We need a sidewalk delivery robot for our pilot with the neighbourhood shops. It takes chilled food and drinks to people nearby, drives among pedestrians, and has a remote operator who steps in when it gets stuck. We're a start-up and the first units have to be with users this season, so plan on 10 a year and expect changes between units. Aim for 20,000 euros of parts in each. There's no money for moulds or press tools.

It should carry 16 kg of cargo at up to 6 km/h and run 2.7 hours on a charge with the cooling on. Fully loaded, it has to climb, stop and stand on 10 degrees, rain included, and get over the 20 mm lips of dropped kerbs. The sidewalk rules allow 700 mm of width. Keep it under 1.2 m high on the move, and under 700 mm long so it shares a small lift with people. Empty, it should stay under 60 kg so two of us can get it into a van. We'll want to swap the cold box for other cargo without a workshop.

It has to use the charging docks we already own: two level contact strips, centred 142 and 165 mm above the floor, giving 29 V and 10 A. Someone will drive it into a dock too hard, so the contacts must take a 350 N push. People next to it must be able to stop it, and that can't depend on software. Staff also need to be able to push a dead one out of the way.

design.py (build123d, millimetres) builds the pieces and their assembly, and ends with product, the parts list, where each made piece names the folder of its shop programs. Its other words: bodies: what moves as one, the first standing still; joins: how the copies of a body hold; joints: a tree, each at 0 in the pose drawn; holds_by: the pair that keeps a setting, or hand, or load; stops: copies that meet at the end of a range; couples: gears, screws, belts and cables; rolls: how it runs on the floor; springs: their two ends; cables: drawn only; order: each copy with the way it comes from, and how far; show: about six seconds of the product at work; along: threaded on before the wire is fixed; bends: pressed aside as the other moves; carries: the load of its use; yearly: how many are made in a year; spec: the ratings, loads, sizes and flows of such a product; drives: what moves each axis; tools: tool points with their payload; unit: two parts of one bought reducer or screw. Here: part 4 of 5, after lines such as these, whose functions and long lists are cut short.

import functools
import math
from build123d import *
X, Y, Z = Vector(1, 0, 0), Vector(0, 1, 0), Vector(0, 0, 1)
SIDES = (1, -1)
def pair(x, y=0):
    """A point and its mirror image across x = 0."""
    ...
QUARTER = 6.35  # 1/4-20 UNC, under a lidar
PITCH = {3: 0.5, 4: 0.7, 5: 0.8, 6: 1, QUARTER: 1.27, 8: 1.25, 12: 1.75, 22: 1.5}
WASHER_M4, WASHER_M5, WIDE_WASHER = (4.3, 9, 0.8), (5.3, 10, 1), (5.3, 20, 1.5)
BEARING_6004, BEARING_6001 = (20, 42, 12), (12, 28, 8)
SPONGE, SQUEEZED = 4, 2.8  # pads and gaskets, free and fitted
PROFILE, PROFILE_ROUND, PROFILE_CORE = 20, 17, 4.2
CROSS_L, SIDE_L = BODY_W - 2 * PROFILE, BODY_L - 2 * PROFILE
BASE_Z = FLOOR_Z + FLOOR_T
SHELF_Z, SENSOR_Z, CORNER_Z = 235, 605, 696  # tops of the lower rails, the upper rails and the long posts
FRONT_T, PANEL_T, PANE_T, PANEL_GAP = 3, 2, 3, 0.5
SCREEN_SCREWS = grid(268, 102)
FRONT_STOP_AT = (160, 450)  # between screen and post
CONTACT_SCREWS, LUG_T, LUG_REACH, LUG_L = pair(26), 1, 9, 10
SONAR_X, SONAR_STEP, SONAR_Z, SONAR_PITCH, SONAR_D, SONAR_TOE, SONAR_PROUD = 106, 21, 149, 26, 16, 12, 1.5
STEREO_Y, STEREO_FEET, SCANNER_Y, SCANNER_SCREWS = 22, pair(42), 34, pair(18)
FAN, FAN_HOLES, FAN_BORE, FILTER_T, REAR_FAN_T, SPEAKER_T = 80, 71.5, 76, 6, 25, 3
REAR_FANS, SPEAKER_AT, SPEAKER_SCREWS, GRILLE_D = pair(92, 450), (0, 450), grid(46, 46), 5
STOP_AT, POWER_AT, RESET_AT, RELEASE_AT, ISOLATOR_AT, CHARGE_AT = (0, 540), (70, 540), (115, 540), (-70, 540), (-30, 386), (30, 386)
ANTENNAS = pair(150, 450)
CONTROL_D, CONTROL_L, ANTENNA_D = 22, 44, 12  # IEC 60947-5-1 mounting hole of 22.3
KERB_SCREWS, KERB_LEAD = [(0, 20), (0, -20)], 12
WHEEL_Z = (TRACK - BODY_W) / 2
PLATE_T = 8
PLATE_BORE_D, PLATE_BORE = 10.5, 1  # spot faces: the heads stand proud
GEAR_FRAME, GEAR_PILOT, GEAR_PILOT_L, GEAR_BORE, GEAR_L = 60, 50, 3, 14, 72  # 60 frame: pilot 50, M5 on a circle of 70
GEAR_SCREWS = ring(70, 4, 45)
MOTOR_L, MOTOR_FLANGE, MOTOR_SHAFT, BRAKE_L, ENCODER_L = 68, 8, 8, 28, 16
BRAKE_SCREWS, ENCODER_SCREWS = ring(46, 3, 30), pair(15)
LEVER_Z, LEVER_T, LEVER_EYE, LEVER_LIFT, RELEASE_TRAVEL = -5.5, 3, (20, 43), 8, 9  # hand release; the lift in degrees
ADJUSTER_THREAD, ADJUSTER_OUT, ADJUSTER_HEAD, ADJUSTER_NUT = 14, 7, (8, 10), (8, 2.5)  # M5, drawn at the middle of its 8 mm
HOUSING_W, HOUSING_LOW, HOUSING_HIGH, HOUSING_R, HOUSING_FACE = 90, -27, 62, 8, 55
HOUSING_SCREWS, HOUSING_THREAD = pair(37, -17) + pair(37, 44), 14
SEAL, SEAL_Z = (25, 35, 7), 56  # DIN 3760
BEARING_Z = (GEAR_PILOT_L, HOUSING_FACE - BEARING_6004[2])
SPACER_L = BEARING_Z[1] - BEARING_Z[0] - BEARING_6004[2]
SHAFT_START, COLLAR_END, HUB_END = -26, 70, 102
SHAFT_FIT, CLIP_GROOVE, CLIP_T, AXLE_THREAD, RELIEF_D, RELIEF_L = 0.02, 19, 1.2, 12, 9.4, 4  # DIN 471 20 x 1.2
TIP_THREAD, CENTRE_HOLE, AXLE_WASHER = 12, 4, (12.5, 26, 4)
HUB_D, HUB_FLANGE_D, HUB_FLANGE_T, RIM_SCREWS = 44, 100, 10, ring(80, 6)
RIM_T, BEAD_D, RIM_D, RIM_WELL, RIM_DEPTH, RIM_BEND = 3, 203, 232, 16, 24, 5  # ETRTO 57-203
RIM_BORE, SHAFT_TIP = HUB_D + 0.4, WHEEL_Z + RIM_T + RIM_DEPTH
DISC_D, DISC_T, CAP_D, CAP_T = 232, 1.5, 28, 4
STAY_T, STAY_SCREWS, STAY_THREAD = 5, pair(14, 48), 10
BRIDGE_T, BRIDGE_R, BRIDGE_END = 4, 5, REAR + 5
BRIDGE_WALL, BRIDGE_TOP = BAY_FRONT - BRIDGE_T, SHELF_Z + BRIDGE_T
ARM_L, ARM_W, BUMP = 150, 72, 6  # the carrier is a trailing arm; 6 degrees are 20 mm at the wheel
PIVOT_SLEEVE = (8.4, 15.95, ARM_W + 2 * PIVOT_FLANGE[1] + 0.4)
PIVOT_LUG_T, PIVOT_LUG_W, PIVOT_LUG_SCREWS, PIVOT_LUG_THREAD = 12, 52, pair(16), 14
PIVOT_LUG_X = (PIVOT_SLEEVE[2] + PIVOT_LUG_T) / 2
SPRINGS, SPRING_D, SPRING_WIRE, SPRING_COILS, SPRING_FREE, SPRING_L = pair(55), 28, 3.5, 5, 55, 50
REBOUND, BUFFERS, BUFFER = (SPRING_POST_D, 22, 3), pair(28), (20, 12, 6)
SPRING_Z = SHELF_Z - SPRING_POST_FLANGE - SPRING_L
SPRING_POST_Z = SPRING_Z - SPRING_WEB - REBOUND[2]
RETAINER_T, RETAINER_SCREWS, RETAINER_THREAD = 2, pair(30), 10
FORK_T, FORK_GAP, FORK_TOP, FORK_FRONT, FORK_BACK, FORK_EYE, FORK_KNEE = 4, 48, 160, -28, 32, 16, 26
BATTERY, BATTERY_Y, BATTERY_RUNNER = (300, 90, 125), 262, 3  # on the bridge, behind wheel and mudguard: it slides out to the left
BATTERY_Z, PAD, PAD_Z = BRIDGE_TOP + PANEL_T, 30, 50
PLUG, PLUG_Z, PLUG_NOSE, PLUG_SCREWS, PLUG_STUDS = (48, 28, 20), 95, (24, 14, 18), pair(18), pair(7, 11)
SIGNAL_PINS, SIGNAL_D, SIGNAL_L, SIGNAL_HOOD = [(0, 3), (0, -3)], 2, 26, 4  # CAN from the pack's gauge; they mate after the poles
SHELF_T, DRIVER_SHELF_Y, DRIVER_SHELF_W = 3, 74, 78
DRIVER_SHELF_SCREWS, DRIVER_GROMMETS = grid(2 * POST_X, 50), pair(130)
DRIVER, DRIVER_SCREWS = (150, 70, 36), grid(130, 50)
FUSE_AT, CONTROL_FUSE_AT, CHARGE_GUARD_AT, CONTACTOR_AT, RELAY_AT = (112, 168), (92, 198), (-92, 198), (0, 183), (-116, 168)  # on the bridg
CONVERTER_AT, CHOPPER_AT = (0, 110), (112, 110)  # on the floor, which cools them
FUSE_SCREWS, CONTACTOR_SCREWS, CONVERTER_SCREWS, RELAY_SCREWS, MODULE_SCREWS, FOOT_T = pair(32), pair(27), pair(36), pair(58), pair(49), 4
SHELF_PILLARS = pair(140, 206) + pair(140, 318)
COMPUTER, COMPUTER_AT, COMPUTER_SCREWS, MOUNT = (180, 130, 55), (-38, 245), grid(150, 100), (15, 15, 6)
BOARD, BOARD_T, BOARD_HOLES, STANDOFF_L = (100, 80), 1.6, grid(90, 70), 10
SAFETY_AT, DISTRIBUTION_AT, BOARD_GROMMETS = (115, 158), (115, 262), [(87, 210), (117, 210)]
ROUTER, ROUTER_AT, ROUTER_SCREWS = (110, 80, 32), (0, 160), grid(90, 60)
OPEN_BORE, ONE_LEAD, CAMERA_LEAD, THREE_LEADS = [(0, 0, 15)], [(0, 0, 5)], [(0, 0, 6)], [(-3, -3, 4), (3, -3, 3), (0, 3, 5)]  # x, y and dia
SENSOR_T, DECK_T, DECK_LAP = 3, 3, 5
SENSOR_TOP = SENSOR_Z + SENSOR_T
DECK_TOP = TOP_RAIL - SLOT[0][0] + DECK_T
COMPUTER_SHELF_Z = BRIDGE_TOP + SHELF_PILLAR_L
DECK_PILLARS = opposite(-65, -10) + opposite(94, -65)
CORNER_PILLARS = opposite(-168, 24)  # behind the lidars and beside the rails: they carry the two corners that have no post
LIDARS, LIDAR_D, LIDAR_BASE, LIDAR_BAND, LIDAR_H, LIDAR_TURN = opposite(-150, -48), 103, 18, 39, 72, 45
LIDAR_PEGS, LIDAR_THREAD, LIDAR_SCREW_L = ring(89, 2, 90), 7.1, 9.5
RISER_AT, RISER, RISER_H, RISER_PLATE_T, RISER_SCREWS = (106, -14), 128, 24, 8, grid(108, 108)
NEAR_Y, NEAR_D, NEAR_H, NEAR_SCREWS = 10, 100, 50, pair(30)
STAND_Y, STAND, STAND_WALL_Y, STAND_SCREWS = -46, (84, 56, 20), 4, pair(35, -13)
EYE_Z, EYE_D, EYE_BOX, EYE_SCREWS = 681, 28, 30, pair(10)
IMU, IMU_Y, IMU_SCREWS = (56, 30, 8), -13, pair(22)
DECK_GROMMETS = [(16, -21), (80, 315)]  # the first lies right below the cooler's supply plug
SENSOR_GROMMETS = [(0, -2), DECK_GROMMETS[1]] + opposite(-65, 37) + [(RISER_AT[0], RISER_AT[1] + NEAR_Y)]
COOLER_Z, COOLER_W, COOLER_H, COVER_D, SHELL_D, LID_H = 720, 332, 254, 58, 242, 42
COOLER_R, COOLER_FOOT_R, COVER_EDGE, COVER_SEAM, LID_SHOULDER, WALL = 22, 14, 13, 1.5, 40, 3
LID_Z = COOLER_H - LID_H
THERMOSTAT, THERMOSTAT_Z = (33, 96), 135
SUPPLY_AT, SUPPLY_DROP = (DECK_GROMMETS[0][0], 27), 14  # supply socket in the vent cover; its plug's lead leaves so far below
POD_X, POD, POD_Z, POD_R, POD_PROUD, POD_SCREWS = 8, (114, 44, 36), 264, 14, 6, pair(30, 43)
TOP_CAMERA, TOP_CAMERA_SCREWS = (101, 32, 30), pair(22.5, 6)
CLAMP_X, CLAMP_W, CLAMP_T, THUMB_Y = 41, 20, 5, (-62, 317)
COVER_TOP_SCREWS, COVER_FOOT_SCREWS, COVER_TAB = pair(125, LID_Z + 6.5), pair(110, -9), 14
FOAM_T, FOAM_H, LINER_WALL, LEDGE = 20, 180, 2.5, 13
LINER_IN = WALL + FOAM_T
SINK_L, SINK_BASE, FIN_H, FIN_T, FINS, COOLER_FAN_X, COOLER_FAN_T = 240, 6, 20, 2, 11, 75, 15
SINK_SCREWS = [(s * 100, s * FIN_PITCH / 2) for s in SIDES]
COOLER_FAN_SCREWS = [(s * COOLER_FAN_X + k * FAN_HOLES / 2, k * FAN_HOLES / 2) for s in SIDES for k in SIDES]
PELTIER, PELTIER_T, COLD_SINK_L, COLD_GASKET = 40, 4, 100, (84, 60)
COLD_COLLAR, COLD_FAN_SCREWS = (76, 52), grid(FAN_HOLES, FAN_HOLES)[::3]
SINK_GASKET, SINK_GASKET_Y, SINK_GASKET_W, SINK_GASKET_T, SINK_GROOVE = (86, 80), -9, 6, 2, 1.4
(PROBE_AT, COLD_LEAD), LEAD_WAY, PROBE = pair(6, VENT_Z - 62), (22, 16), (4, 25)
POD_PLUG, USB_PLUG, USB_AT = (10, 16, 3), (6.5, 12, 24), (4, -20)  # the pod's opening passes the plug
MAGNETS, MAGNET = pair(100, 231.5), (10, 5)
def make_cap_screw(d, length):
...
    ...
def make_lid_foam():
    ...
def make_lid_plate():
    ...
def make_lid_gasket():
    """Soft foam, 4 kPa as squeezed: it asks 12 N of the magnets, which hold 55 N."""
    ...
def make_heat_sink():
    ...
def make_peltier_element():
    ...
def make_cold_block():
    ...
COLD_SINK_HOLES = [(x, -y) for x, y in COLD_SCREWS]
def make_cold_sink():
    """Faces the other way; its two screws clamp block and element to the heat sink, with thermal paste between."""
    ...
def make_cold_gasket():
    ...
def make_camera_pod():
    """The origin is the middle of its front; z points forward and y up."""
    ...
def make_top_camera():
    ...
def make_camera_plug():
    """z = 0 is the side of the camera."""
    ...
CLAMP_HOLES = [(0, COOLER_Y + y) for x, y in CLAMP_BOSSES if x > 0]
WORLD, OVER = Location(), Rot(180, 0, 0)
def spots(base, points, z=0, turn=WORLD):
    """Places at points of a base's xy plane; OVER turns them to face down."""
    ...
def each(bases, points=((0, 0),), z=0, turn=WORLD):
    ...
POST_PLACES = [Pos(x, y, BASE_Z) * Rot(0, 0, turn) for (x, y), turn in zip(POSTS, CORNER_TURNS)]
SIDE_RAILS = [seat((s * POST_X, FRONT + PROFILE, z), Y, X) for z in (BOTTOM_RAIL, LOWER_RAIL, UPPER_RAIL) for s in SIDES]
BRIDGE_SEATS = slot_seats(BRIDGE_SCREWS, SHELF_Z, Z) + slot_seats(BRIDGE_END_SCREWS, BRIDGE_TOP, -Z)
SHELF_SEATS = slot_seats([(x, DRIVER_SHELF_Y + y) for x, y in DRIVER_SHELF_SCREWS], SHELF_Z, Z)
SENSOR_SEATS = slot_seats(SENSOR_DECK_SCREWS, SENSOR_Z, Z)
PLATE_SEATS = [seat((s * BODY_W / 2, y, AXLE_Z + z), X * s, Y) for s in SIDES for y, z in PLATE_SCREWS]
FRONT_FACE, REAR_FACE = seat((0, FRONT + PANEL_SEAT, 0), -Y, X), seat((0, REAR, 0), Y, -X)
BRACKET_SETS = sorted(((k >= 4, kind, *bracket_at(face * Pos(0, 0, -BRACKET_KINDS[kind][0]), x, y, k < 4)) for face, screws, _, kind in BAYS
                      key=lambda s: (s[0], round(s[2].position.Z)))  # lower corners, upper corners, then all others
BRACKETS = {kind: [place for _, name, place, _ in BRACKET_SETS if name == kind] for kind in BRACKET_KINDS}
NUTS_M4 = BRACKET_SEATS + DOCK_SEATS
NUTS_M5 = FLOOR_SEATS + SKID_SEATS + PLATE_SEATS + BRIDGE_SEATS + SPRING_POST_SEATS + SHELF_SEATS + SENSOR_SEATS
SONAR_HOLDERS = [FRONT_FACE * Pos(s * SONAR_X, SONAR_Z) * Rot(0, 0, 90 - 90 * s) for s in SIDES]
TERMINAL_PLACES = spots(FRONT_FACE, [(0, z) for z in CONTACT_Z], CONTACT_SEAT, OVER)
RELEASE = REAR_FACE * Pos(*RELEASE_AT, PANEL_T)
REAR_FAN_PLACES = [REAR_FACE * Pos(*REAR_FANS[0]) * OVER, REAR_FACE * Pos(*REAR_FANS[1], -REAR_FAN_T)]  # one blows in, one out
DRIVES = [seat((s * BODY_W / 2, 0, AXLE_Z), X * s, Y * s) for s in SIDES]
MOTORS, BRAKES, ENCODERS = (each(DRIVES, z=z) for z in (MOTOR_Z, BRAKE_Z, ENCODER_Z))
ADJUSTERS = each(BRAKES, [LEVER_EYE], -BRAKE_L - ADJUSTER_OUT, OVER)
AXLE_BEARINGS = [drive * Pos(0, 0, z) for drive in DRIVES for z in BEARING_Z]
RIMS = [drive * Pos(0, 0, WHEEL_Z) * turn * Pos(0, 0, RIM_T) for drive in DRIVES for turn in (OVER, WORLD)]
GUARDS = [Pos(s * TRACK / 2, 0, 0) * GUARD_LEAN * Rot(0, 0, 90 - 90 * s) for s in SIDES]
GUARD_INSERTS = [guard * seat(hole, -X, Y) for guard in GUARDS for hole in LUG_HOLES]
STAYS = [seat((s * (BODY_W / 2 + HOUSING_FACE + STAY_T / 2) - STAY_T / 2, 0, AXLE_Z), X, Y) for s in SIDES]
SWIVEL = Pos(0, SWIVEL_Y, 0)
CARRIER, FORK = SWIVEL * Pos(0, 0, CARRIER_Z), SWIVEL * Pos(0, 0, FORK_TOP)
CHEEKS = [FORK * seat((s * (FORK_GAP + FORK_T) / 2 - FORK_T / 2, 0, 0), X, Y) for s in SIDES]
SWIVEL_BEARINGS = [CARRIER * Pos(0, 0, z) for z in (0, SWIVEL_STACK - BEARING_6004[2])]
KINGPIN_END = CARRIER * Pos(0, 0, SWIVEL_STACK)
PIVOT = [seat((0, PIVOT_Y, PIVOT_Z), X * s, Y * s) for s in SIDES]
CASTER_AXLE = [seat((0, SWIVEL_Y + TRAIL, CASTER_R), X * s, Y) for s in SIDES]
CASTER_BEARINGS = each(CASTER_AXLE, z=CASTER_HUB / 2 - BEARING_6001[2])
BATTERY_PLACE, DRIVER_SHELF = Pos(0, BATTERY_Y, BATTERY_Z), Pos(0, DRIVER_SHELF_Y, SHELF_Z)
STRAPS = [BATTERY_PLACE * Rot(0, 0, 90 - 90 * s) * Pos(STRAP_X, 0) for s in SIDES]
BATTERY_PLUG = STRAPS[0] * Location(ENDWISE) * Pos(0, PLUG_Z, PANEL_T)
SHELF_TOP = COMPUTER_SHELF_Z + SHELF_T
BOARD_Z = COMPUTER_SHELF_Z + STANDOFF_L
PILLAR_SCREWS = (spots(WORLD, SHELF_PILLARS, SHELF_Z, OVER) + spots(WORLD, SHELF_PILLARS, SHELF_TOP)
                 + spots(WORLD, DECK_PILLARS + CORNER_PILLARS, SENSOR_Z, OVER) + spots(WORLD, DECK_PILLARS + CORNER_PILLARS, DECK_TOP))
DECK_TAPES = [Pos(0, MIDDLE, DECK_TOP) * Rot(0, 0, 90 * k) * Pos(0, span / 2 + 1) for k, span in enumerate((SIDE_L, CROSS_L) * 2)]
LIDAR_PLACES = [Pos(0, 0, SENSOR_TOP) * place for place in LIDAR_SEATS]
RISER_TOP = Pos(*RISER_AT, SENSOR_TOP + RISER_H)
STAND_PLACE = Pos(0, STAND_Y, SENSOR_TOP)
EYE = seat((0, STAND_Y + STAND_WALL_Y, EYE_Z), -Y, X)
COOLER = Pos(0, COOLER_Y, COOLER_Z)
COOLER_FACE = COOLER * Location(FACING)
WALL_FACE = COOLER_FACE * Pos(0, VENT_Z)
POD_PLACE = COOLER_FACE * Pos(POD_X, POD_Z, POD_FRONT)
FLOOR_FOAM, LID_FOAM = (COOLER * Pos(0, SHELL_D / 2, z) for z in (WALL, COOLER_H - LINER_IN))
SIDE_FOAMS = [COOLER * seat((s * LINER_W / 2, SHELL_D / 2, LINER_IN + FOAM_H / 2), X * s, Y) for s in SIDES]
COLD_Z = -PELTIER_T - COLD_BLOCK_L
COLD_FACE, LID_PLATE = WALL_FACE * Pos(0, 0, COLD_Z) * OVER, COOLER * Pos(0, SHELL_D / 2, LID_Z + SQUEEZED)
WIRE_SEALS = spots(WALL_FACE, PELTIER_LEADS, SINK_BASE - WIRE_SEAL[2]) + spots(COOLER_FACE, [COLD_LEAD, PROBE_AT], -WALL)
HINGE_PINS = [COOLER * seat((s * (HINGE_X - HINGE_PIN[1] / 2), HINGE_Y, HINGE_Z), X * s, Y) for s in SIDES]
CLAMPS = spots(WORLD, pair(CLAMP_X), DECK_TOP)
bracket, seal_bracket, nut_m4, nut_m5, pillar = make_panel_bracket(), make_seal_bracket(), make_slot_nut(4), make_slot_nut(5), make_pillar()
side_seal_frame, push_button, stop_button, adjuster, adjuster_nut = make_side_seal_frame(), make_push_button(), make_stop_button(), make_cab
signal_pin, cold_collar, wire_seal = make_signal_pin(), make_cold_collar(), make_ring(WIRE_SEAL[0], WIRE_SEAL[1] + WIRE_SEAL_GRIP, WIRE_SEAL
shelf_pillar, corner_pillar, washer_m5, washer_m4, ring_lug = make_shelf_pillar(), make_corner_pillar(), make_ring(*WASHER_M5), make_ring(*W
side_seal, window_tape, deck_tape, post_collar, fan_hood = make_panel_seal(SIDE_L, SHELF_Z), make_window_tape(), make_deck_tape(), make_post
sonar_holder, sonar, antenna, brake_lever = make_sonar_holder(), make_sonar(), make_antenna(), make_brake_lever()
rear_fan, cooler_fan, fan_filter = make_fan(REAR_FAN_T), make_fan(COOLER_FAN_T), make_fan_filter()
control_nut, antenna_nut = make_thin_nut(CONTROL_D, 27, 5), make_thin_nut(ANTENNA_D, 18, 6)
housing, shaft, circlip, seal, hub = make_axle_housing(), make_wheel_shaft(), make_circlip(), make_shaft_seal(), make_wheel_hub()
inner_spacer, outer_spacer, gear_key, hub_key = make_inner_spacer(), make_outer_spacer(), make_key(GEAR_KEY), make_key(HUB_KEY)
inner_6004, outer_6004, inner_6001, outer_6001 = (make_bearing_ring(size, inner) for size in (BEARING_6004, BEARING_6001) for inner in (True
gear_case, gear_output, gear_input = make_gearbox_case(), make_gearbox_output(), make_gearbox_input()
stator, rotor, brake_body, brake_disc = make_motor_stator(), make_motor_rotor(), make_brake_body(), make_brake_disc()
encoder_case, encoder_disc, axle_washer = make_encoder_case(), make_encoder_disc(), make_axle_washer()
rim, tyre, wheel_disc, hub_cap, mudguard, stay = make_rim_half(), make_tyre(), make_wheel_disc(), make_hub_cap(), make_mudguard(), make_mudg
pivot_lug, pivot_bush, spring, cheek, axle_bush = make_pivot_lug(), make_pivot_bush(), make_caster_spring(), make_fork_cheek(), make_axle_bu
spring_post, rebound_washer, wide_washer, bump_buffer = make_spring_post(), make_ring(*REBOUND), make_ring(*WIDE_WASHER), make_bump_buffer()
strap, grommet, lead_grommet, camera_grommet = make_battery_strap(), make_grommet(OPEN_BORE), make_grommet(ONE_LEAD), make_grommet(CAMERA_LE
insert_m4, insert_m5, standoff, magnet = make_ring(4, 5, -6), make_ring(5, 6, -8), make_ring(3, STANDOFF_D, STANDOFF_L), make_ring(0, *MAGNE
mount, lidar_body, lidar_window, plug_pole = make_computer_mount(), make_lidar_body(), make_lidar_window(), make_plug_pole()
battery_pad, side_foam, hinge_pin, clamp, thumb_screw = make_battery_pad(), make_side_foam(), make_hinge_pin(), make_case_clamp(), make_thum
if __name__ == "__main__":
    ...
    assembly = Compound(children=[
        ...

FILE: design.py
        *[place * washer_m4 for place in each(TERMINAL_PLACES, z=LUG_T)],  # Terminal washer
        *[place * make_cap_screw(4, 6) for place in each(TERMINAL_PLACES, z=LUG_T + WASHER_M4[2])],  # Terminal screw
        *[place * sonar_holder for place in SONAR_HOLDERS],  # Sonar holder
        *[place * SONAR_SEATS[0] * Pos(0, 0, SONAR_PROUD) * sonar for place in SONAR_HOLDERS],  # Front sonar
        *[place * SONAR_SEATS[1] * Pos(0, 0, SONAR_PROUD) * sonar for place in SONAR_HOLDERS],  # Corner sonar
        *[place * rear_fan for place in REAR_FAN_PLACES],  # Rear fan
        *[place * fan_filter for place in spots(REAR_FACE, REAR_FANS, PANEL_T) + [COLD_FACE * Pos(0, 0, SINK_BASE + FIN_H + COOLER_FAN_T)]],  # Fan filter
        *[place * fan_hood for place in spots(REAR_FACE, REAR_FANS, PANEL_T)],  # Fan hood
        *[place * make_tapping_screw(4.2, 45) for place in spots(REAR_FACE, REAR_FAN_HOLES, -REAR_FAN_T, OVER)],  # Rear fan screw
        REAR_FACE * Pos(*SPEAKER_AT) * make_speaker(),  # Speaker-1
        *[place * make_button_screw(3, 10) for place in spots(REAR_FACE, SPEAKER_HOLES, PANEL_T)],  # Speaker screw
        *[place * make_locknut(3) for place in spots(REAR_FACE, SPEAKER_HOLES, -SPEAKER_T, OVER)],  # Speaker nut
        *[place * stop_button for place in (REAR_FACE * Pos(*STOP_AT, PANEL_T), FRONT_FACE * Pos(*FRONT_STOP_AT, FRONT_T))],  # Stop button
        *[place * push_button for place in spots(REAR_FACE, [POWER_AT, RESET_AT], PANEL_T)],  # Push button
        RELEASE * make_release_barrel(),  # Release barrel-1
        RELEASE * make_release_handle(),  # Release handle-1
        REAR_FACE * Pos(*ISOLATOR_AT, PANEL_T) * make_isolator(),  # Isolator-1
        REAR_FACE * Pos(*CHARGE_AT, PANEL_T) * make_charge_socket(),  # Charge socket-1
        *[place * control_nut for place in spots(REAR_FACE, REAR_CONTROLS, 0, OVER) + spots(FRONT_FACE, [FRONT_STOP_AT], 0, OVER)],  # Control nut
        *[place * antenna for place in spots(REAR_FACE, ANTENNAS, PANEL_T)],  # Antenna
        *[place * antenna_nut for place in spots(REAR_FACE, ANTENNAS, 0, OVER)],  # Antenna nut

        DRIVES[0] * make_right_drive_plate(),  # Right drive plate-1
        DRIVES[1] * make_left_drive_plate(),  # Left drive plate-1
        *[place * make_cap_screw(5, 12) for place in each(PLATE_SEATS, z=PLATE_T - PLATE_BORE)],  # Drive plate screw
        *[place * gear_case for place in DRIVES],  # Gearbox case
        *[place * gear_output for place in DRIVES],  # Gearbox output
        *[place * gear_input for place in DRIVES],  # Gearbox input
        *[place * make_sunk_screw(5, 16) for place in each(DRIVES, GEAR_SCREWS, PLATE_T - 0.2)],  # Gearbox screw
        *[place * stator for place in MOTORS],  # Motor stator
        *[place * rotor for place in MOTORS],  # Motor rotor
        *[place * make_cap_screw(4, 16) for place in each(MOTORS, GEAR_SCREWS, -MOTOR_FLANGE, OVER)],  # Motor screw
        *[place * brake_body for place in BRAKES],  # Brake body
        *[place * brake_disc for place in BRAKES],  # Brake disc
        *[place * brake_lever for place in BRAKES],  # Brake lever
        *[place * adjuster for place in ADJUSTERS],  # Cable adjuster
        *[place * adjuster_nut for place in each(ADJUSTERS, z=-ADJUSTER_OUT)],  # Adjuster nut
        *[place * make_cap_screw(3, 35) for place in each(BRAKES, BRAKE_SCREWS, -BRAKE_L, OVER)],  # Brake screw
        *[place * encoder_case for place in ENCODERS],  # Encoder case
        *[place * encoder_disc for place in ENCODERS],  # Encoder disc
        *[place * make_cap_screw(3, 20) for place in each(ENCODERS, ENCODER_SCREWS, -ENCODER_L, OVER)],  # Encoder screw
        *[place * housing for place in DRIVES],  # Axle housing
        *[place * make_cap_screw(6, 20) for place in each(DRIVES, HOUSING_SCREWS, 0, OVER)],  # Housing screw
        *[place * outer_6004 for place in AXLE_BEARINGS + SWIVEL_BEARINGS],  # Bearing 6004 outer ring
        *[place * inner_6004 for place in AXLE_BEARINGS + SWIVEL_BEARINGS],  # Bearing 6004 inner ring
        *[place * outer_spacer for place in each(DRIVES, z=BEARING_Z[1] - SPACER_L)],  # Outer spacer
        *[place * inner_spacer for place in each(DRIVES, z=BEARING_Z[1] - SPACER_L)],  # Inner spacer
        *[place * seal for place in each(DRIVES, z=SEAL_Z)],  # Shaft seal
        *[place * shaft for place in DRIVES],  # Wheel shaft
        *[place * circlip for place in each(DRIVES, z=CLIP_Z)],  # Circlip
        *[place * KEY_SEATS[0] * gear_key for place in DRIVES],  # Gearbox key
        *[place * KEY_SEATS[1] * hub_key for place in DRIVES],  # Hub key
        *[place * hub for place in DRIVES],  # Wheel hub
        *[place * axle_washer for place in each(DRIVES, z=HUB_END) + [KINGPIN_END]],  # Axle washer
        *[place * make_locknut(12) for place in each(DRIVES, z=HUB_END + AXLE_WASHER[2])],  # Axle nut
        *[place * rim for place in RIMS],  # Rim half
        *[place * make_cap_screw(6, 16) for place in each(DRIVES, RIM_SCREWS, WHEEL_Z + RIM_T)],  # Rim screw
        *[place * tyre for place in each(DRIVES, z=WHEEL_Z)],  # Tyre
        *[place * wheel_disc for place in each(DRIVES, z=SHAFT_TIP)],  # Wheel disc
        *[place * hub_cap for place in each(DRIVES, z=SHAFT_TIP + DISC_T)],  # Hub cap
        *[place * make_sunk_screw(5, 16) for place in each(DRIVES, z=SHAFT_TIP + DISC_T + CAP_T)],  # Hub cap screw
        *[place * mudguard for place in GUARDS],  # Mudguard
        *[place * insert_m4 for place in GUARD_INSERTS],  # Mudguard insert
        *[place * make_button_screw(4, 10) for place in each(GUARD_INSERTS, z=STAY_T)],  # Mudguard screw
        *[place * stay for place in STAYS],  # Mudguard stay
        *[place * make_button_screw(5, 12) for place in each(DRIVES, STAY_SCREWS, HOUSING_FACE + STAY_T)],  # Stay screw

        WORLD * make_caster_bridge(),  # Caster bridge-1
        *[place * washer_m5 for place in each(BRIDGE_SEATS, z=BRIDGE_T)],  # Bridge washer
        *[place * make_button_screw(5, 10) for place in each(BRIDGE_SEATS, z=BRIDGE_T + WASHER_M5[2])],  # Bridge screw
        *[place * pivot_lug for place in each(PIVOT, z=PIVOT_SLEEVE[2] / 2)],  # Pivot lug
        *[place * make_cap_screw(6, 16) for place in spots(WORLD, PIVOT_LUG_HOLES, BRIDGE_TOP)],  # Caster screw
        PIVOT[0] * Pos(0, 0, -PIVOT_SLEEVE[2] / 2) * make_pivot_sleeve(),  # Pivot sleeve-1
        PIVOT[0] * Pos(0, 0, PIVOT_LUG_X + PIVOT_LUG_T / 2) * make_cap_screw(8, 110),  # Pivot bolt-1
        PIVOT[1] * Pos(0, 0, PIVOT_LUG_X + PIVOT_LUG_T / 2) * make_locknut(8),  # Pivot nut-1
        *[place * pivot_bush for place in each(PIVOT, z=ARM_W / 2)],  # Pivot bush
        CARRIER * make_caster_carrier(),  # Caster carrier-1
        *[place * spring for place in spots(SWIVEL, SPRINGS, SPRING_Z)],  # Caster spring
        *[place * spring_post for place in spots(SWIVEL, SPRINGS, SPRING_POST_Z)],  # Spring post
        *[place * rebound_washer for place in spots(SWIVEL, SPRINGS, SPRING_POST_Z)],  # Rebound washer
        *[place * wide_washer for place in spots(SWIVEL, SPRINGS, SPRING_POST_Z, OVER)],  # Spring post washer
        *[place * make_cap_screw(5, 70) for place in spots(SWIVEL, SPRINGS, SPRING_POST_Z - WIDE_WASHER[2], OVER)],  # Spring post screw
        *[place * bump_buffer for place in spots(SWIVEL, BUFFERS, SHELF_Z)],  # Bump buffer
        CARRIER * Pos(0, 0, BEARING_6004[2]) * make_swivel_outer_spacer(),  # Swivel outer spacer-1
        CARRIER * Pos(0, 0, BEARING_6004[2]) * make_swivel_inner_spacer(),  # Swivel inner spacer-1
        CARRIER * Pos(0, 0, -RETAINER_T) * make_bearing_retainer(),  # Bearing retainer-1
        *[place * make_button_screw(4, 10) for place in spots(CARRIER, RETAINER_SCREWS, -RETAINER_T, OVER)],  # Retainer screw
        FORK * Pos(0, 0, -FORK_T) * make_fork_crown(),  # Fork crown-1
        *[place * cheek for place in CHEEKS],  # Fork cheek
        FORK * Pos(0, 0, -FORK_T) * make_kingpin(),  # Kingpin-1
        FORK * make_kingpin_ring(),  # Kingpin ring-1
        KINGPIN_END * Pos(0, 0, AXLE_WASHER[2]) * make_thin_nut(AXLE_THREAD, 18, 6),  # Kingpin nut-1
        CASTER_AXLE[0] * make_caster_wheel(),  # Caster wheel-1
        *[place * outer_6001 for place in CASTER_BEARINGS],  # Bearing 6001 outer ring
        *[place * inner_6001 for place in CASTER_BEARINGS],  # Bearing 6001 inner ring
        *[place * axle_bush for place in CASTER_AXLE],  # Axle bush
        CASTER_AXLE[0] * Pos(0, 0, FORK_GAP / 2 + FORK_T) * make_cap_screw(8, 70),  # Caster bolt-1
        CASTER_AXLE[1] * Pos(0, 0, FORK_GAP / 2 + FORK_T) * make_locknut(8),  # Caster nut-1

        Pos(0, BATTERY_Y, BRIDGE_TOP) * make_battery_tray(),  # Battery tray-1
        BATTERY_PLACE * make_battery(),  # Battery-1
        *[place * strap for place in STRAPS],  # Battery strap
        *[place * Location(ENDWISE) * Pos(0, PAD_Z, -SPONGE) * battery_pad for place in STRAPS],  # Battery pad
        *[place * make_button_screw(5, 10) for place in spots(WORLD, STRAP_HOLES[:2], BATTERY_Z + PANEL_T)],  # Strap screw
        BATTERY_PLUG * make_battery_plug(),  # Battery plug-1
        *[BATTERY_PLUG * Pos(x, 0) * plug_pole for x, _ in PLUG_STUDS],  # Plug pole
        *[place * signal_pin for place in spots(BATTERY_PLUG, SIGNAL_PINS)],  # Signal pin
        *[place * make_button_screw(4, 8) for place in spots(BATTERY_PLUG, PLUG_SCREWS, -PANEL_T, OVER)],  # Plug screw
        DRIVER_SHELF * make_driver_shelf(),  # Driver shelf-1
        *[place * make_button_screw(5, 8) for place in each(SHELF_SEATS, z=SHELF_T) + each(SENSOR_SEATS, z=SENSOR_T)],  # Shelf screw
        DRIVER_SHELF * Pos(0, 0, SHELF_T) * make_motor_driver(),  # Motor driver-1
        *[place * make_button_screw(4, 10) for place in spots(DRIVER_SHELF, DRIVER_SCREWS, 0, OVER)],  # Driver screw
        Pos(*FUSE_AT, BRIDGE_TOP) * make_fuse_holder(),  # Main fuse-1
        Pos(*CONTROL_FUSE_AT, BRIDGE_TOP) * make_fuse_block(),  # Control fuse-1
        Pos(*CHARGE_GUARD_AT, BRIDGE_TOP) * make_charge_guard(),  # Charge guard-1
        Pos(*RELAY_AT, BRIDGE_TOP) * make_stop_relay(),  # Stop relay-1
        Pos(*CONTACTOR_AT, BRIDGE_TOP) * make_contactor(),  # Contactor-1
        Pos(*CONVERTER_AT, BASE_Z) * make_converter(),  # Converter-1
        Pos(*CHOPPER_AT, BASE_Z) * make_brake_chopper(),  # Brake chopper-1
        *[place * make_cap_screw(4, 8) for place in spots(WORLD, POWER_HOLES, BRIDGE_TOP + FOOT_T) + spots(WORLD, FLOOR_HOLES, BASE_Z + FOOT_T)],  # Power screw
        *[place * shelf_pillar for place in spots(WORLD, SHELF_PILLARS, BRIDGE_TOP)],  # Shelf pillar
        *[place * pillar for place in spots(WORLD, DECK_PILLARS, SENSOR_TOP)],  # Pillar
        *[place * corner_pillar for place in spots(WORLD, CORNER_PILLARS, SENSOR_TOP)],  # Corner pillar
        *[place * make_button_screw(5, 12) for place in PILLAR_SCREWS],  # Pillar screw
        Pos(0, 0, COMPUTER_SHELF_Z) * make_computer_shelf(),  # Computer shelf-1
        *[place * mount for place in spots(WORLD, COMPUTER_HOLES, SHELF_TOP)],  # Computer mount
        Pos(*COMPUTER_AT, SHELF_TOP + MOUNT[1]) * make_computer(),  # Computer-1
        *[place * make_button_screw(4, 8) for place in spots(WORLD, COMPUTER_HOLES, COMPUTER_SHELF_Z, OVER)],  # Computer screw
        *[place * standoff for place in spots(WORLD, STANDOFF_HOLES, COMPUTER_SHELF_Z)],  # Standoff
        Pos(*SAFETY_AT, BOARD_Z) * make_safety_board(),  # Safety board-1
        Pos(*DISTRIBUTION_AT, BOARD_Z) * make_distribution_board(),  # Distribution board-1
        *[place * make_button_screw(3, 8) for place in spots(WORLD, STANDOFF_HOLES, BOARD_Z + BOARD_T)],  # Board screw
        *[place * grommet for place in spots(DRIVER_SHELF, DRIVER_GROMMETS, SHELF_T) + spots(WORLD, BOARD_GROMMETS, SHELF_TOP)],  # Grommet

        Pos(0, 0, SENSOR_Z) * make_sensor_deck(),  # Sensor deck-1
        Pos(*SENSOR_GROMMETS[0], SENSOR_TOP) * make_grommet(THREE_LEADS),  # Triple grommet-1
        *[place * lead_grommet for place in spots(WORLD, SENSOR_GROMMETS[2:], SENSOR_TOP) + spots(WORLD, DECK_GROMMETS[:1], DECK_TOP)],  # Lead grommet
        *[Pos(*DECK_GROMMETS[1], z) * camera_grommet for z in (SENSOR_TOP, DECK_TOP)],  # Camera grommet
        *[place * post_collar for place in each(POST_PLACES[:2], z=SENSOR_TOP - BASE_Z)],  # Post collar
        Pos(*ROUTER_AT, SENSOR_Z) * make_router(),  # Router-1
        *[place * make_button_screw(4, 10) for place in spots(WORLD, ROUTER_HOLES, SENSOR_TOP)],  # Router screw
        *[place * lidar_body for place in LIDAR_PLACES],  # Lidar body
        *[place * lidar_window for place in LIDAR_PLACES],  # Lidar window
        *[place * make_button_screw(QUARTER, LIDAR_SCREW_L) for place in spots(WORLD, LIDARS, SENSOR_Z, OVER)],  # Lidar screw
        Pos(*RISER_AT, SENSOR_TOP) * make_riser(),  # Riser-1
        RISER_TOP * make_riser_plate(),  # Riser plate-1
        *[place * make_cap_screw(4, 35) for place in spots(WORLD, RISER_HOLES, SENSOR_Z, OVER)],  # Riser screw
        RISER_TOP * Pos(0, NEAR_Y, RISER_PLATE_T) * make_near_lidar(),  # Near lidar-1
        *[place * make_cap_screw(4, 16) for place in spots(RISER_TOP, NEAR_HOLES, 0, OVER)],  # Near lidar screw
        STAND_PLACE * make_camera_stand(),  # Camera stand-1
        *[place * make_cap_screw(4, 30) for place in spots(STAND_PLACE, STAND_SCREWS, STAND[2])],  # Stand screw
        *[place * make_locknut(4) for place in spots(WORLD, STAND_HOLES, SENSOR_Z, OVER)],  # Stand nut
        EYE * make_front_camera(),  # Front camera-1
        EYE * make_lens_ring(),  # Lens ring-1
        *[place * make_cap_screw(3, 12) for place in spots(EYE, EYE_SCREWS, -6, OVER)],  # Front camera screw
        STAND_PLACE * Pos(0, IMU_Y, STAND[2]) * make_inertial_unit(),  # Inertial unit-1
        *[place * make_tapping_screw(2.9, 16) for place in spots(STAND_PLACE, IMU_HOLES, STAND[2] + IMU[2])],  # Inertial unit screw
        Pos(0, 0, DECK_TOP - DECK_T) * make_top_deck(),  # Top deck-1
        *[place * make_clinch_nut(5) for place in spots(WORLD, THUMB_HOLES, DECK_TOP - DECK_T, OVER)],  # Deck nut
        *[place * deck_tape for place in DECK_TAPES],  # Deck tape

        COOLER * make_cooler_shell(),  # Cooler shell-1
        COOLER * make_vent_cover(),  # Vent cover-1
        *[place * make_tapping_screw(4.2, 16) for place in spots(COOLER_FACE, COVER_TOP_SCREWS, 0, OVER) + spots(COOLER, COVER_FOOT_SCREWS, 0, OVER)],  # Cover screw
        COOLER_FACE * Pos(0, THERMOSTAT_Z, COVER_D) * make_thermostat(),  # Thermostat-1
        COOLER_FACE * Pos(*SUPPLY_AT, COVER_D) * make_supply_socket(),  # Supply socket-1
        COOLER_FACE * Pos(*SUPPLY_AT, COVER_D - WALL) * OVER * antenna_nut,  # Supply nut-1
        COOLER_FACE * Pos(*SUPPLY_AT, COVER_D) * make_supply_plug(),  # Supply plug-1
        COOLER * make_cooler_liner(),  # Cooler liner-1
        COOLER_FACE * Pos(*PROBE_AT, -LINER_IN - LINER_WALL) * OVER * make_cooler_probe(),  # Cooler probe-1
        FLOOR_FOAM * make_floor_foam(),  # Floor foam-1
        *[place * side_foam for place in SIDE_FOAMS],  # Side foam
        COOLER_FACE * Pos(0, LINER_IN + FOAM_H / 2, WALL - SHELL_D) * make_rear_foam(),  # Rear foam-1
        WALL_FACE * Pos(0, 0, -LINER_IN) * make_front_foam(),  # Front foam-1
        *[WALL_FACE * Pos(0, 0, -WALL - k * FOAM_T / 2) * cold_collar for k in (1, 2)],  # Cold collar
        WALL_FACE * Pos(0, SINK_GASKET_Y, -SINK_GROOVE) * make_sink_gasket(),  # Sink gasket-1
        WALL_FACE * make_heat_sink(),  # Heat sink-1
        *[place * wire_seal for place in WIRE_SEALS],  # Wire seal
        *[place * make_button_screw(4, 8) for place in spots(WALL_FACE, SINK_SCREWS, -WALL, OVER)],  # Heat sink screw
        *[place * cooler_fan for place in spots(WALL_FACE, pair(COOLER_FAN_X), SINK_BASE + FIN_H) + [COLD_FACE * Pos(0, 0, SINK_BASE + FIN_H)]],  # Cooler fan
        *[place * make_cap_screw(4, 40) for place in spots(WALL_FACE, COOLER_FAN_SCREWS, SINK_BASE + FIN_H + COOLER_FAN_T)],  # Cooler fan screw
        WALL_FACE * Pos(0, 0, -PELTIER_T) * make_peltier_element(),  # Peltier element-1
        WALL_FACE * Pos(0, 0, COLD_Z) * make_cold_block(),  # Cold block-1
        WALL_FACE * Pos(0, 0, COLD_Z) * make_cold_gasket(),  # Cold gasket-1
        COLD_FACE * make_cold_sink(),  # Cold sink-1
        *[place * make_cap_screw(4, 40) for place in spots(COLD_FACE, COLD_SINK_HOLES, SINK_BASE)],  # Cold sink screw
        *[place * make_cap_screw(4, 45) for place in spots(COLD_FACE, COLD_FAN_SCREWS, SINK_BASE + FIN_H + COOLER_FAN_T + FILTER_T)],  # Cold fan screw
        COOLER * Pos(0, 0, LID_Z) * make_cooler_lid(),  # Cooler lid-1
        LID_FOAM * make_lid_foam(),  # Lid foam-1
        LID_PLATE * make_lid_plate(),  # Lid plate-1
        LID_PLATE * Pos(0, 0, -SPONGE) * make_lid_gasket(),  # Lid gasket-1
        *[place * hinge_pin for place in HINGE_PINS],  # Hinge pin
        *[place * magnet for place in spots(COOLER, MAGNETS, LID_Z - MAGNET[1]) + spots(COOLER, MAGNETS, LID_Z)],  # Magnet
        POD_PLACE * make_camera_pod(),  # Camera pod-1
        *[place * make_tapping_screw(2.9, 9.5) for place in spots(COOLER, POD_HOLES, COOLER_H + WALL)],  # Pod screw
        POD_PLACE * Pos(0, 0, 4 - POD[2]) * make_top_camera(),  # Top camera-1
        *[place * make_button_screw(3, 8) for place in spots(POD_PLACE, TOP_CAMERA_SCREWS, -POD[2], OVER)],  # Top camera screw
        POD_PLACE * Location(Plane.YZ) * Pos(*USB_AT, TOP_CAMERA[0] / 2) * make_camera_plug(),  # Camera plug-1
        *[place * clamp for place in CLAMPS],  # Case clamp
        *[place * insert_m5 for place in each(CLAMPS, CLAMP_HOLES, CLAMP_T, OVER)],  # Clamp insert
        *[place * make_sunk_screw(5, 12) for place in each(CLAMPS, CLAMP_HOLES, 0, OVER)],  # Clamp screw
        *[place * thumb_screw for place in spots(WORLD, THUMB_HOLES, DECK_TOP + CLAMP_T) + spots(WORLD, STRAP_HOLES[2:], BATTERY_Z + PANEL_T)],  # Thumb screw
    ])


# ---------------------------------------------------------------- the product

PROFILE_ALLOY, PLATE_ALLOY, SHEET_ALLOY = "aluminium 6063-T6", "aluminium 6061-T6", "aluminium 5052-H32"
SILVER, WHITE, IVORY, BLACK, GREY = "anodised aluminium", "#eceeea paint", "#deddd4 paint", "black plastic", "#3c3d42 plastic"
SMOKED = "#0b0b0e plastic"

MADE = [
    (PROFILE_ALLOY, SILVER, ["Long post", "Short post", "Cross rail", "Side rail", "Top cross rail", "Top side rail", "Heat sink", "Cold sink"]),
    (PLATE_ALLOY, SILVER, ["Floor plate", "Top deck", "Panel bracket", "Seal bracket", "Skid", "Skid leg", "Right drive plate", "Left drive plate", "Axle housing", "Wheel hub", "Pivot lug",
                           "Caster carrier", "Riser plate", "Case clamp"]),
    (PLATE_ALLOY, "aluminium", ["Inner spacer", "Outer spacer", "Swivel inner spacer", "Swivel outer spacer", "Spring post", "Cold block", "Shelf pillar"]),
    (PLATE_ALLOY, "black paint", ["Sensor deck", "Mudguard stay", "Corner pillar"]),
    (SHEET_ALLOY, WHITE, ["Upper front panel", "Lower front panel", "Side panel", "Rear panel", "Wheel disc"]),
    (SHEET_ALLOY, SILVER, ["Rim half", "Caster bridge"]),
    (SHEET_ALLOY, "aluminium", ["Camera shelf", "Battery tray", "Battery strap", "Driver shelf", "Computer shelf", "Side seal frame", "Rear seal frame"]),
    ("stainless steel 420", "stainless steel", ["Wheel shaft"]),
    ("stainless steel 303", "stainless steel", ["Pivot sleeve", "Kingpin", "Kingpin ring", "Axle bush", "Axle washer"]),
    ("stainless steel 304", "stainless steel", ["Fork crown", "Fork cheek", "Bearing retainer", "Caster spring"]),
    ("brass C360", "brass", ["Pillar"]),
    ("brass C260", "nickel", ["Dock contact"]),
    ("acetal (POM)", BLACK, ["Hub cap"]),
    ("acrylic", SMOKED, ["Shaped window", "Camera window"]),
    ("PVC", "white plastic", ["Bumper"]),
    ("ABS", "white plastic", ["Lid plate"]),
    ("PA12", BLACK, ["Skid pad", "Dock block", "Sonar holder", "Riser", "Camera stand", "Fan hood"]),
    ("PA12", GREY, ["Mudguard"]),
    ("PA12", IVORY, ["Cooler shell", "Vent cover", "Cooler lid", "Camera pod"]),
    ("PA12", "white paint", ["Cooler liner"]),
    ("foam", "#d8d2b0 foam", ["Floor foam", "Lid foam", "Side foam", "Rear foam", "Front foam"]),
    ("foam", "black rubber", ["Battery pad", "Lid gasket", "Cold gasket", "Sink gasket", "Cold collar", "Window tape", "Camera tape", "Post collar"]),
    ("FR4", "green plastic", ["Safety board", "Distribution board"]),
]
# Metal threads without a locknut are set with medium thread locker, all but the thumb screws and the terminals.
STANDARD = {
    "ISO4762 M3x6": ["Contact screw"], "ISO4762 M3x12": ["Front camera screw"], "ISO4762 M3x20": ["Encoder screw"], "ISO4762 M3x35": ["Brake screw"],
    "ISO4762 M4x6": ["Terminal screw"], "ISO4762 M4x8": ["Bracket screw", "Power screw"], "ISO4762 M4x10": ["Kerb lidar screw"], "ISO4762 M4x16": ["Motor screw", "Near lidar screw", "Dock screw"],
    "ISO4762 M4x30": ["Stand screw"], "ISO4762 M4x35": ["Riser screw"], "ISO4762 M4x40": ["Cooler fan screw", "Cold sink screw"], "ISO4762 M4x45": ["Cold fan screw"], "ISO4762 M5x45": ["Skid screw"],
    "ISO4762 M5x70": ["Spring post screw"], "ISO4762 M6x16": ["Rim screw", "Caster screw"], "ISO4762 M6x20": ["Housing screw"], "ISO4762 M8x70": ["Caster bolt"], "ISO4762 M8x110": ["Pivot bolt"],
    "ISO7380 M3x8": ["Board screw", "Top camera screw"], "ISO7380 M3x10": ["Speaker screw"],
    "ISO7380 M4x8": ["Sensor screw", "Heat sink screw", "Computer screw", "Plug screw"], "ISO7380 M4x10": ["Mudguard screw", "Retainer screw", "Driver screw", "Router screw"],
    "ISO7380 M5x8": ["Shelf screw"], "ISO7380 M5x10": ["Floor screw", "Strap screw", "Bridge screw"],
    "ISO7380 M5x12": ["Stay screw", "Pillar screw"], "ISO7380 M5x16": ["Post screw"],
    "ISO10642 M5x12": ["Clamp screw"], "ISO10642 M5x16": ["Corner screw", "Gearbox screw", "Hub cap screw"],
    "TAPPING 2.9x9.5": ["Pod screw"], "TAPPING 2.9x16": ["Inertial unit screw"], "TAPPING 4.2x16": ["Cover screw"], "TAPPING 4.2x45": ["Rear fan screw"],
    "ISO10511 M3": ["Speaker nut"], "ISO10511 M4": ["Stand nut"], "ISO7040 M8": ["Caster nut", "Pivot nut"], "ISO7040 M12": ["Axle nut"], "ISO4035 M5": ["Adjuster nut"], "ISO4035 M12": ["Antenna nut", "Kingpin nut", "Supply nut"],
    "CLINCH M3": ["Camera shelf nut"], "CLINCH M5": ["Deck nut"], "ISO7089 M4": ["Terminal washer", "Dock washer"], "ISO7089 M5": ["Bridge washer"],
    "INSERT M4x6": ["Mudguard insert"], "INSERT M5x8": ["Clamp insert"], "STANDOFF M3x10": ["Standoff"], "MAGNET 10x5": ["Magnet"],
    "BEARING 6004": ["Bearing 6004 outer ring", "Bearing 6004 inner ring"], "BEARING 6001": ["Bearing 6001 outer ring", "Bearing 6001 inner ring"],  # sealed, 2RS
}


def threads(d, points, z0, z1, male=False):
    return [{"male": male, "d": d, "pitch": PITCH[d], "from": [x, y, z0], "to": [x, y, z1]} for x, y in points]


def unit(name, material, finish, grams, tapped=None, **words):
    return {"bought": name, "material": material, "finish": finish, "grams": grams, **({"threads": tapped} if tapped else {}), **words}


GEARBOX = "planetary gearbox, frame 60, two stages, 30:1, 40 Nm, hollow keyed output 14"
MOTOR = "brushless motor 24 V 200 W, 3000 rpm, 0.64 Nm, Hall sensors"
BRAKE, ENCODER = "spring-applied brake 24 V 7 W, 0.32 Nm -0/+20 %, with hand release lever and cable stop", "incremental encoder 5 V, 1024 lines"
LIDAR, EYE_CAMERA = "3D lidar, 16 lines, 12 V 8 W", "fisheye camera USB 5 V 1 W"
PULL = "key-locked pull handle 22 mm for two lined Bowden cables, 9 travel, locks in and out, two break contacts 24 V 3 A"
BLIND_MATE = "floating blind-mate battery plug, two poles of 60 A and two signal pins"
CONTROL_THREAD = threads(CONTROL_D, [(0, 0)], 0, -14, True)
BOUGHT = {
    "Panel screw": {"bought": "ISO7380 M4x8", "finish": "blackened steel"},
    "Screen screw": {"bought": "ISO7380 M4x8", "finish": "blackened steel"},
    "Camera shelf screw": {"bought": "ISO7380 M3x8", "finish": "stainless steel"},
    "Drive plate screw": {"bought": "ISO4762 M5x12", "finish": "blackened steel"},
    "Slot nut M4": unit("roll-in T-slot nut M4 with spring ball, 5 series", "stainless steel 304", "stainless steel", 2, threads(4, [(0, 0)], -0.7, -5.2)),
    "Slot nut M5": unit("roll-in T-slot nut M5 with spring ball, 5 series", "stainless steel 304", "stainless steel", 2, threads(5, [(0, 0)], -0.7, -5.2)),
    "Ball corner": unit("three-way ball corner for 20 mm round profile", "zinc", "black paint", 17),
    "Corner cap": unit("cap for a 20 mm ball corner", "PA6", BLACK, 2),
    "Slot cover": unit("cover strip for slot 6, 360 long", "PP", "#d4d6d4 plastic", 6),
    "Thumb screw": unit("thumb screw M5x12", "stainless steel 304", "stainless steel", 9, threads(5, [(0, 0)], 0, -12, True)),
    "Lidar screw": unit("button head screw 1/4-20 x 3/8", "stainless steel 304", "stainless steel", 4, threads(QUARTER, [(0, 0)], 0, -LIDAR_SCREW_L, True)),
    "Computer mount": unit("rubber buffer 15 x 15, M4 stud and M4 tapped steel ends", "rubber NR", "black rubber", 6, threads(4, [(0, 0)], 0, MOUNT[2]) + threads(4, [(0, 0)], MOUNT[1], sum(MOUNT[1:]), True)),
    "Control nut": unit("panel nut M22x1.5", "PA6", BLACK, 2, threads(CONTROL_D, [(0, 0)], 0, 5)),
    "Grommet": unit("grommet 20 x 15 for 3 mm sheet", "rubber EPDM", "black rubber", 2),
    "Lead grommet": unit("slit sealing grommet 20 for 3 mm sheet and one 5 mm lead, IP54", "rubber EPDM", "black rubber", 3),
    "Camera grommet": unit("slit sealing grommet 20 for 3 mm sheet and one 6 mm lead, IP54", "rubber EPDM", "black rubber", 3),
    "Triple grommet": unit("slit sealing grommet 20 for 3 mm sheet and leads of 3, 4 and 5 mm, IP54", "rubber EPDM", "black rubber", 3),
    "Front seal": unit("neutral-cure silicone sealant, gunned bead 1.5 x 4, 1280 long", "silicone", "#a8aaa8 rubber", 8),
    "Side seal": unit("self-adhesive soft EPDM foam tape 5 x 3, 1500 long", "foam", "black rubber", 3),
    "Rear seal": unit("self-adhesive soft EPDM foam tape 5 x 3, 1350 long", "foam", "black rubber", 3),
    "Wire seal": unit("silicone single-wire seal for a hole of 7 and a lead of 2", "silicone", "black rubber", 0.2),
    "Screen seal": unit("self-adhesive EPDM foam tape 6 x 1.5, 750 long", "foam", "black rubber", 1),
    "Deck tape": unit("self-adhesive EPDM foam tape 4 x 4, 350 long", "foam", "black rubber", 1),
    "Pivot bush": unit("flanged polymer plain bearing 16 x 18 x 17, runs dry", "acetal (POM)", "dark grey plastic", 2),
    "Rebound washer": unit("rubber washer 12 x 22 x 3", "rubber EPDM", "black rubber", 1),
    "Spring post washer": unit("mudguard washer 5.3 x 20 x 1.5", "stainless steel 304", "stainless steel", 3.5),
    "Bump buffer": unit("rubber stop buffer 20 x 12 with an M5 steel stud", "rubber NR", "black rubber", 9, threads(5, [(0, 0)], 0, BUFFER[2], True)),
    "Ring lug": unit("angled ring lug M4 for 2.5 mm2, tinned", "copper", "nickel", 2),
    "Gearbox case": unit(GEARBOX, "aluminium 6061-T6", "steel", 650, threads(5, GEAR_SCREWS, 0, -10) + threads(4, GEAR_SCREWS, -GEAR_L, 10 - GEAR_L)),
    "Gearbox output": unit(GEARBOX, "alloy steel 42CrMo4", "steel", 300),
    "Gearbox input": unit(GEARBOX, "alloy steel 42CrMo4", "steel", 50),
    "Motor stator": unit(MOTOR, "aluminium 6061-T6", "black paint", 750, threads(3, BRAKE_SCREWS, -MOTOR_L, 9 - MOTOR_L)),
    "Motor rotor": unit(MOTOR, "steel C45", "steel", 300),
    "Brake body": unit(BRAKE, "mild steel S235", "zinc steel", 330, threads(3, ENCODER_SCREWS, -BRAKE_L, 7 - BRAKE_L) + threads(5, [LEVER_EYE], -BRAKE_L, LEVER_T - BRAKE_L)),
    "Brake disc": unit(BRAKE, "mild steel S235", "steel", 25),
    "Brake lever": unit(BRAKE, "mild steel S235", "zinc steel", 35),
    "Cable adjuster": unit("Bowden cable adjusting screw M5x14 for a 4 mm sheath", "brass C360", "nickel", 4, threads(5, [(0, 0)], 0, -ADJUSTER_THREAD, True)),
    "Release barrel": unit(PULL, "zinc", "nickel", 60, CONTROL_THREAD),
    "Release handle": unit(PULL, "PA6", "#e0c020 plastic", 20),
    "Encoder case": unit(ENCODER, "PBT-GF30", BLACK, 25),
    "Encoder disc": unit(ENCODER, "aluminium 6061-T6", "aluminium", 5),
    "Shaft seal": unit("shaft seal DIN 3760 25x35x7", "rubber NBR", "black rubber", 6),
    "Circlip": unit("circlip DIN 471 20x1.2", "spring steel", "blackened steel", 1.5, flexible=True),
    "Hinge pin": unit("coiled spring pin ISO 8750 4x30", "stainless spring steel 301", "stainless steel", 2),
    "Gearbox key": unit("parallel key DIN 6885 5x5x22", "steel C45", "steel", 4),
    "Hub key": unit("parallel key DIN 6885 6x6x22", "steel C45", "steel", 6),
    "Tyre": unit("foam-filled tyre 12 1/2 x 2 1/4, block tread", "rubber NR", "black rubber", 1200),
    "Caster wheel": unit("rubber-tyred wheel 150 x 32 with seats for 6001 bearings", "PA6", "black rubber", 430),
    "Battery": unit("LiFePO4 battery 25.6 V 25 Ah with protection board, thermistor, shunt and charge gauge on CAN, handle and docking socket, 60 A", "ABS", "#27324a plastic", 5500),
    "Battery plug": unit(BLIND_MATE, "PA6", BLACK, 25, threads(4, PLUG_SCREWS, 0, 8)),
    "Plug pole": unit(BLIND_MATE, "copper", "nickel", 14),
    "Signal pin": unit(BLIND_MATE, "brass C360", "brass", 1),
    "Main fuse": unit("bolt-down fuse 40 A in its holder", "PA6", "#b02018 plastic", 50),
    "Control fuse": unit("covered fuse block with minus bus and blade fuses of 10 A, 5 A and 3 A", "PA6", "#2a4a9a plastic", 70),
    "Charge guard": unit("dual ideal diode with a 15 A fuse and a status output for each inlet, 29 V", "PA6", BLACK, 70),
    "Stop relay": unit("safety relay 24 V 2 W, two channels, four instant contacts, monitored reset and feedback loop", "PA6", "#e0c020 plastic", 180),
    "Contactor": unit("DC contactor 50 A with mirror contact, coil 24 V 3 W", "PA6", BLACK, 150),
    "Converter": unit("potted DC converter 24 V to 12 V, limited to 15 A", "aluminium A380", "aluminium", 260),
    "Brake chopper": unit("potted brake chopper with resistor, clamps at 30 V, 200 W", "aluminium 6063-T6", "aluminium", 230),
    "Motor driver": unit("two-channel brushless motor driver 24 V, 2 x 30 A peak, CAN, own logic supply, tilt sensor, two-channel safe torque off, brake outputs, fused precharge inlet", "aluminium 6063-T6", "#2c4d86 paint", 450, threads(4, DRIVER_SCREWS, 0, 8)),
    "Computer": unit("fanless computer 24 V 45 W with CAN", "aluminium 6063-T6", "dark grey paint", 1400, threads(4, COMPUTER_SCREWS, 0, 8)),
    "Router": unit("mobile router with five-port powered Ethernet switch, 12 V 8 W", "aluminium 6063-T6", "dark grey paint", 290, threads(4, ROUTER_SCREWS, 0, -8)),
    "Antenna": unit("bulkhead LTE antenna", "ABS", BLACK, 35, threads(ANTENNA_D, [(0, 0)], 0, -14, True)),
    "Stop button": unit("emergency stop button 22 mm, two break contacts, 24 V 3 A", "PA6", "#d01818 plastic", 50, CONTROL_THREAD),
    "Push button": unit("push button 22 mm, two make contacts, 24 V 3 A", "stainless steel 304", "stainless steel", 35, CONTROL_THREAD),
    "Isolator": unit("battery isolator switch 22 mm with removable key, 50 A", "PA6", "#d01818 plastic", 80, CONTROL_THREAD),
    "Charge socket": unit("charging socket 22 mm with sealing cap, two poles and a drive-inhibit pole, 29 V 10 A", "zinc", "nickel", 35, CONTROL_THREAD),
    "Rear fan": unit("fan 80 x 25, 12 V 2 W", "PBT-GF30", BLACK, 80),
    "Fan filter": unit("filter guard for an 80 mm fan", "ABS", BLACK, 20),
    "Speaker": unit("waterproof speaker 56 mm with gasket, 8 ohm 3 W", "ABS", BLACK, 70),
    "Screen": unit("open-frame LCD monitor 10.1 inch, 12 V 8 W", "glass", "#b9c1de plastic", 700, threads(4, SCREEN_SCREWS, 0, -8)),
    "Status lamp": unit("LED light bar 12 V 2 W", "PC", "dark grey plastic", 45),
    "Stereo camera": unit("stereo camera USB 5 V 2 W", "aluminium 6063-T6", "black paint", 240, threads(4, STEREO_FEET, 0, 8)),
    "Front scanner": unit("2D laser scanner USB 5 V 3 W", "PC", BLACK, 130, threads(4, SCANNER_SCREWS, 0, -8)),
    "Kerb lidar": unit("low 2D lidar USB 5 V 1.5 W", "PC", BLACK, 50, threads(4, KERB_SCREWS, 0, -7)),
    "Front sonar": unit("ultrasonic ranging module 5 V 0.1 W", "aluminium 1050-H14", "#9a9c9a paint", 9),
    "Corner sonar": unit("sealed ultrasonic ranging module 5 V 0.1 W", "aluminium 1050-H14", "black paint", 12),
    "Lidar body": unit(LIDAR, "aluminium 6061-T6", SILVER, 760, threads(QUARTER, [(0, 0)], 0, LIDAR_THREAD)),
    "Lidar window": unit(LIDAR, "PC", "#10201c plastic", 70),
    "Near lidar": unit("near-range lidar 12 V 6 W", "PC", "#4a4850 plastic", 380, threads(4, NEAR_SCREWS, 0, 9)),
    "Front camera": unit(EYE_CAMERA, "aluminium 6061-T6", "black paint", 55, threads(3, EYE_SCREWS, 0, 7)),
    "Lens ring": unit(EYE_CAMERA, "aluminium 6061-T6", SILVER, 12),
    "Inertial unit": unit("inertial measurement unit USB 5 V 0.5 W", "aluminium 6061-T6", SILVER, 25),
    "Top camera": unit("depth camera USB 5 V 3 W", "aluminium 6061-T6", "black paint", 110, threads(3, TOP_CAMERA_SCREWS, 0, 6)),
    "Camera plug": unit("USB-C plug with an aluminium shell, on the camera's lead", "aluminium 6063-T6", SILVER, 5),
    "Thermostat": unit("cooler thermostat with switch and thermal cut-out, 12 V 6 A", "ABS", BLACK, 55),
    "Supply socket": unit("sealed two-pole bulkhead power socket, 12 V 10 A", "PA6", BLACK, 8, threads(ANTENNA_D, [(0, 0)], 0, -14, True)),
    "Supply plug": unit("sealed angled snap-in plug, two shrouded poles, 12 V 10 A, with a loose cap", "PA6", BLACK, 10),
    "Cooler probe": unit("NTC temperature probe 4 x 25 with flange, 10 kohm", "stainless steel 304", "stainless steel", 3),
    "Peltier element": unit("edge-sealed Peltier element 40 x 40, 12 V 48 W", "ceramic", "white plastic", 25),
    "Cooler fan": unit("fan 80 x 15, 12 V 1.5 W", "PBT-GF30", BLACK, 55),
}


def nth(name, *numbers):
    return [f"{name}-{n}" for n in numbers]


def run(name, first, last):
    return nth(name, *range(first, last + 1))


def share(name, count, side):
    """The copies that belong to the right (0) or the left (1) side."""
    return run(name, side * count + 1, side * count + count)


def of_side(side, *names):
    return [f"{name}-{side + 1}" for name in names]


def bearing(size, number):
    return [f"Bearing {size} {part} ring-{number}" for part in ("outer", "inner")]


def put(names, way=None, travel=40):
    return {"put": [names] if isinstance(names, str) else names, **({"from": [round(v, 4) for v in way], "travel": travel} if way else {})}


def group(name, steps, way, travel):
    return [{"group": name, "steps": steps}, put(f"@{name}", way, travel)]


def along_axes(name, places, first=1, travel=30, sign=1):
    """Each copy comes in along its own z; those that point the same way share a step."""
    ways = {}
    for number, place in enumerate(places, first):
        ways.setdefault(tuple(round(v, 4) + 0 for v in Plane(place).z_dir * sign), []).append(f"{name}-{number}")
    return [put(names, way, travel) for way, names in ways.items()]


def loaded(copy, place, length, way, travel, more=()):
    """A profile gets its slot nuts, each set to its place, before it goes into the frame."""
    def inside(nut):
        p = (place.inverse() * nut).position
        return max(abs(p.X), abs(p.Y)) < PROFILE / 2 + 0.01 and 0 < p.Z < length

    nuts = [f"{name}-{n}" for name, places in (("Slot nut M4", NUTS_M4), ("Slot nut M5", NUTS_M5)) for n, nut in enumerate(places, 1) if inside(nut)]
    return group(f"{copy} with nuts", [put(copy), put(nuts + list(more), Plane(place).z_dir, length + 10)], way, travel)


def brackets(first, last):
    def count(kind, upto):
        return sum(name == kind for _, name, *_ in BRACKET_SETS[:upto])

    return [step for kind, places in BRACKETS.items() for step in along_axes(kind, places[count(kind, first - 1) : count(kind, last)], count(kind, first - 1) + 1, 30, -1)]


def bracket_screws(first, last, legs=(0, 1)):
    """The screws of those brackets into the post (0) and the rail (1); they come in through the open bay."""
    screws, paths = [(count, leg, bracket, place) for count, (*_, bracket, places) in enumerate(BRACKET_SETS, 1) for leg, place in enumerate(places)], {}
    for number, (count, leg, bracket, place) in enumerate(screws, 1):
        if first <= count <= last and leg in legs:
            moves = (Plane(place).z_dir * 30, Plane(bracket).z_dir * -60)
            paths.setdefault(tuple(tuple(round(v) for v in move) for move in moves), []).append(f"Bracket screw-{number}")
    return [{"put": names, "path": [list(move) for move in path]} for path, names in paths.items()]


def drive_steps(k):
    out, side = X * SIDES[k], ("Right", "Left")[k]
    axle = [put(of_side(k, "Axle housing")), put(of_side(k, "Shaft seal"), -out, 70), put(bearing(6004, 2 * k + 2), -out, 60), put(of_side(k, "Outer spacer", "Inner spacer"), -out, 50),
            put(bearing(6004, 2 * k + 1), -out, 20), put(of_side(k, "Wheel shaft"), out, 100), put(of_side(k, "Circlip"), -out, 35),
            put(of_side(k, "Gearbox key", "Hub key"), Y * SIDES[k], 60)]
    motor = [put(of_side(k, "Gearbox case", "Gearbox output", "Gearbox input"), -out, 20), put(share("Gearbox screw", 4, k), out),
             *group(f"{side} axle", axle, out, 45), put(share("Housing screw", 4, k), -out, 25),
             put(of_side(k, "Motor stator", "Motor rotor"), -out), put(share("Motor screw", 4, k), -out, 20),
             put(of_side(k, "Brake body", "Brake disc", "Brake lever"), -out, 50), put(share("Brake screw", 3, k), -out, 45),
             put(of_side(k, "Encoder case", "Encoder disc"), -out, 25), put(share("Encoder screw", 2, k), -out),
             *group(f"{side} adjuster", [put(of_side(k, "Cable adjuster")), put(of_side(k, "Adjuster nut"), out, 15)], -out, 20)]
    lower_rail = [*loaded(f"Side rail-{k + 3}", SIDE_RAILS[k + 2], SIDE_L, -out, 40), put(share("Drive plate screw", 6, k)[3:], out)]
    return [*group(f"{side} drive", [put(f"{side} drive plate-1"), *motor, *lower_rail], out, 200), put(share("Drive plate screw", 6, k)[:3], out)]


def wheel_steps(k):
    out, side = X * SIDES[k], ("Right", "Left")[k]
    guard = [put(of_side(k, "Mudguard")), put(share("Mudguard insert", 2, k), -out, 25), put(of_side(k, "Mudguard stay"), -Z, 30), put(share("Mudguard screw", 2, k), -out, 25)]
    wheel = [put(of_side(k, "Wheel hub")), put(f"Rim half-{2 * k + 1}", out, 60), put(of_side(k, "Tyre"), out, 70), put(f"Rim half-{2 * k + 2}", out, 60), put(share("Rim screw", 6, k), out, 50)]
    return [*group(f"{side} mudguard", guard, Z, 60), put(share("Stay screw", 2, k), out), *group(f"{side} wheel", wheel, out, 100),
            *(put(of_side(k, name), out) for name in ("Axle washer", "Axle nut", "Wheel disc", "Hub cap", "Hub cap screw"))]
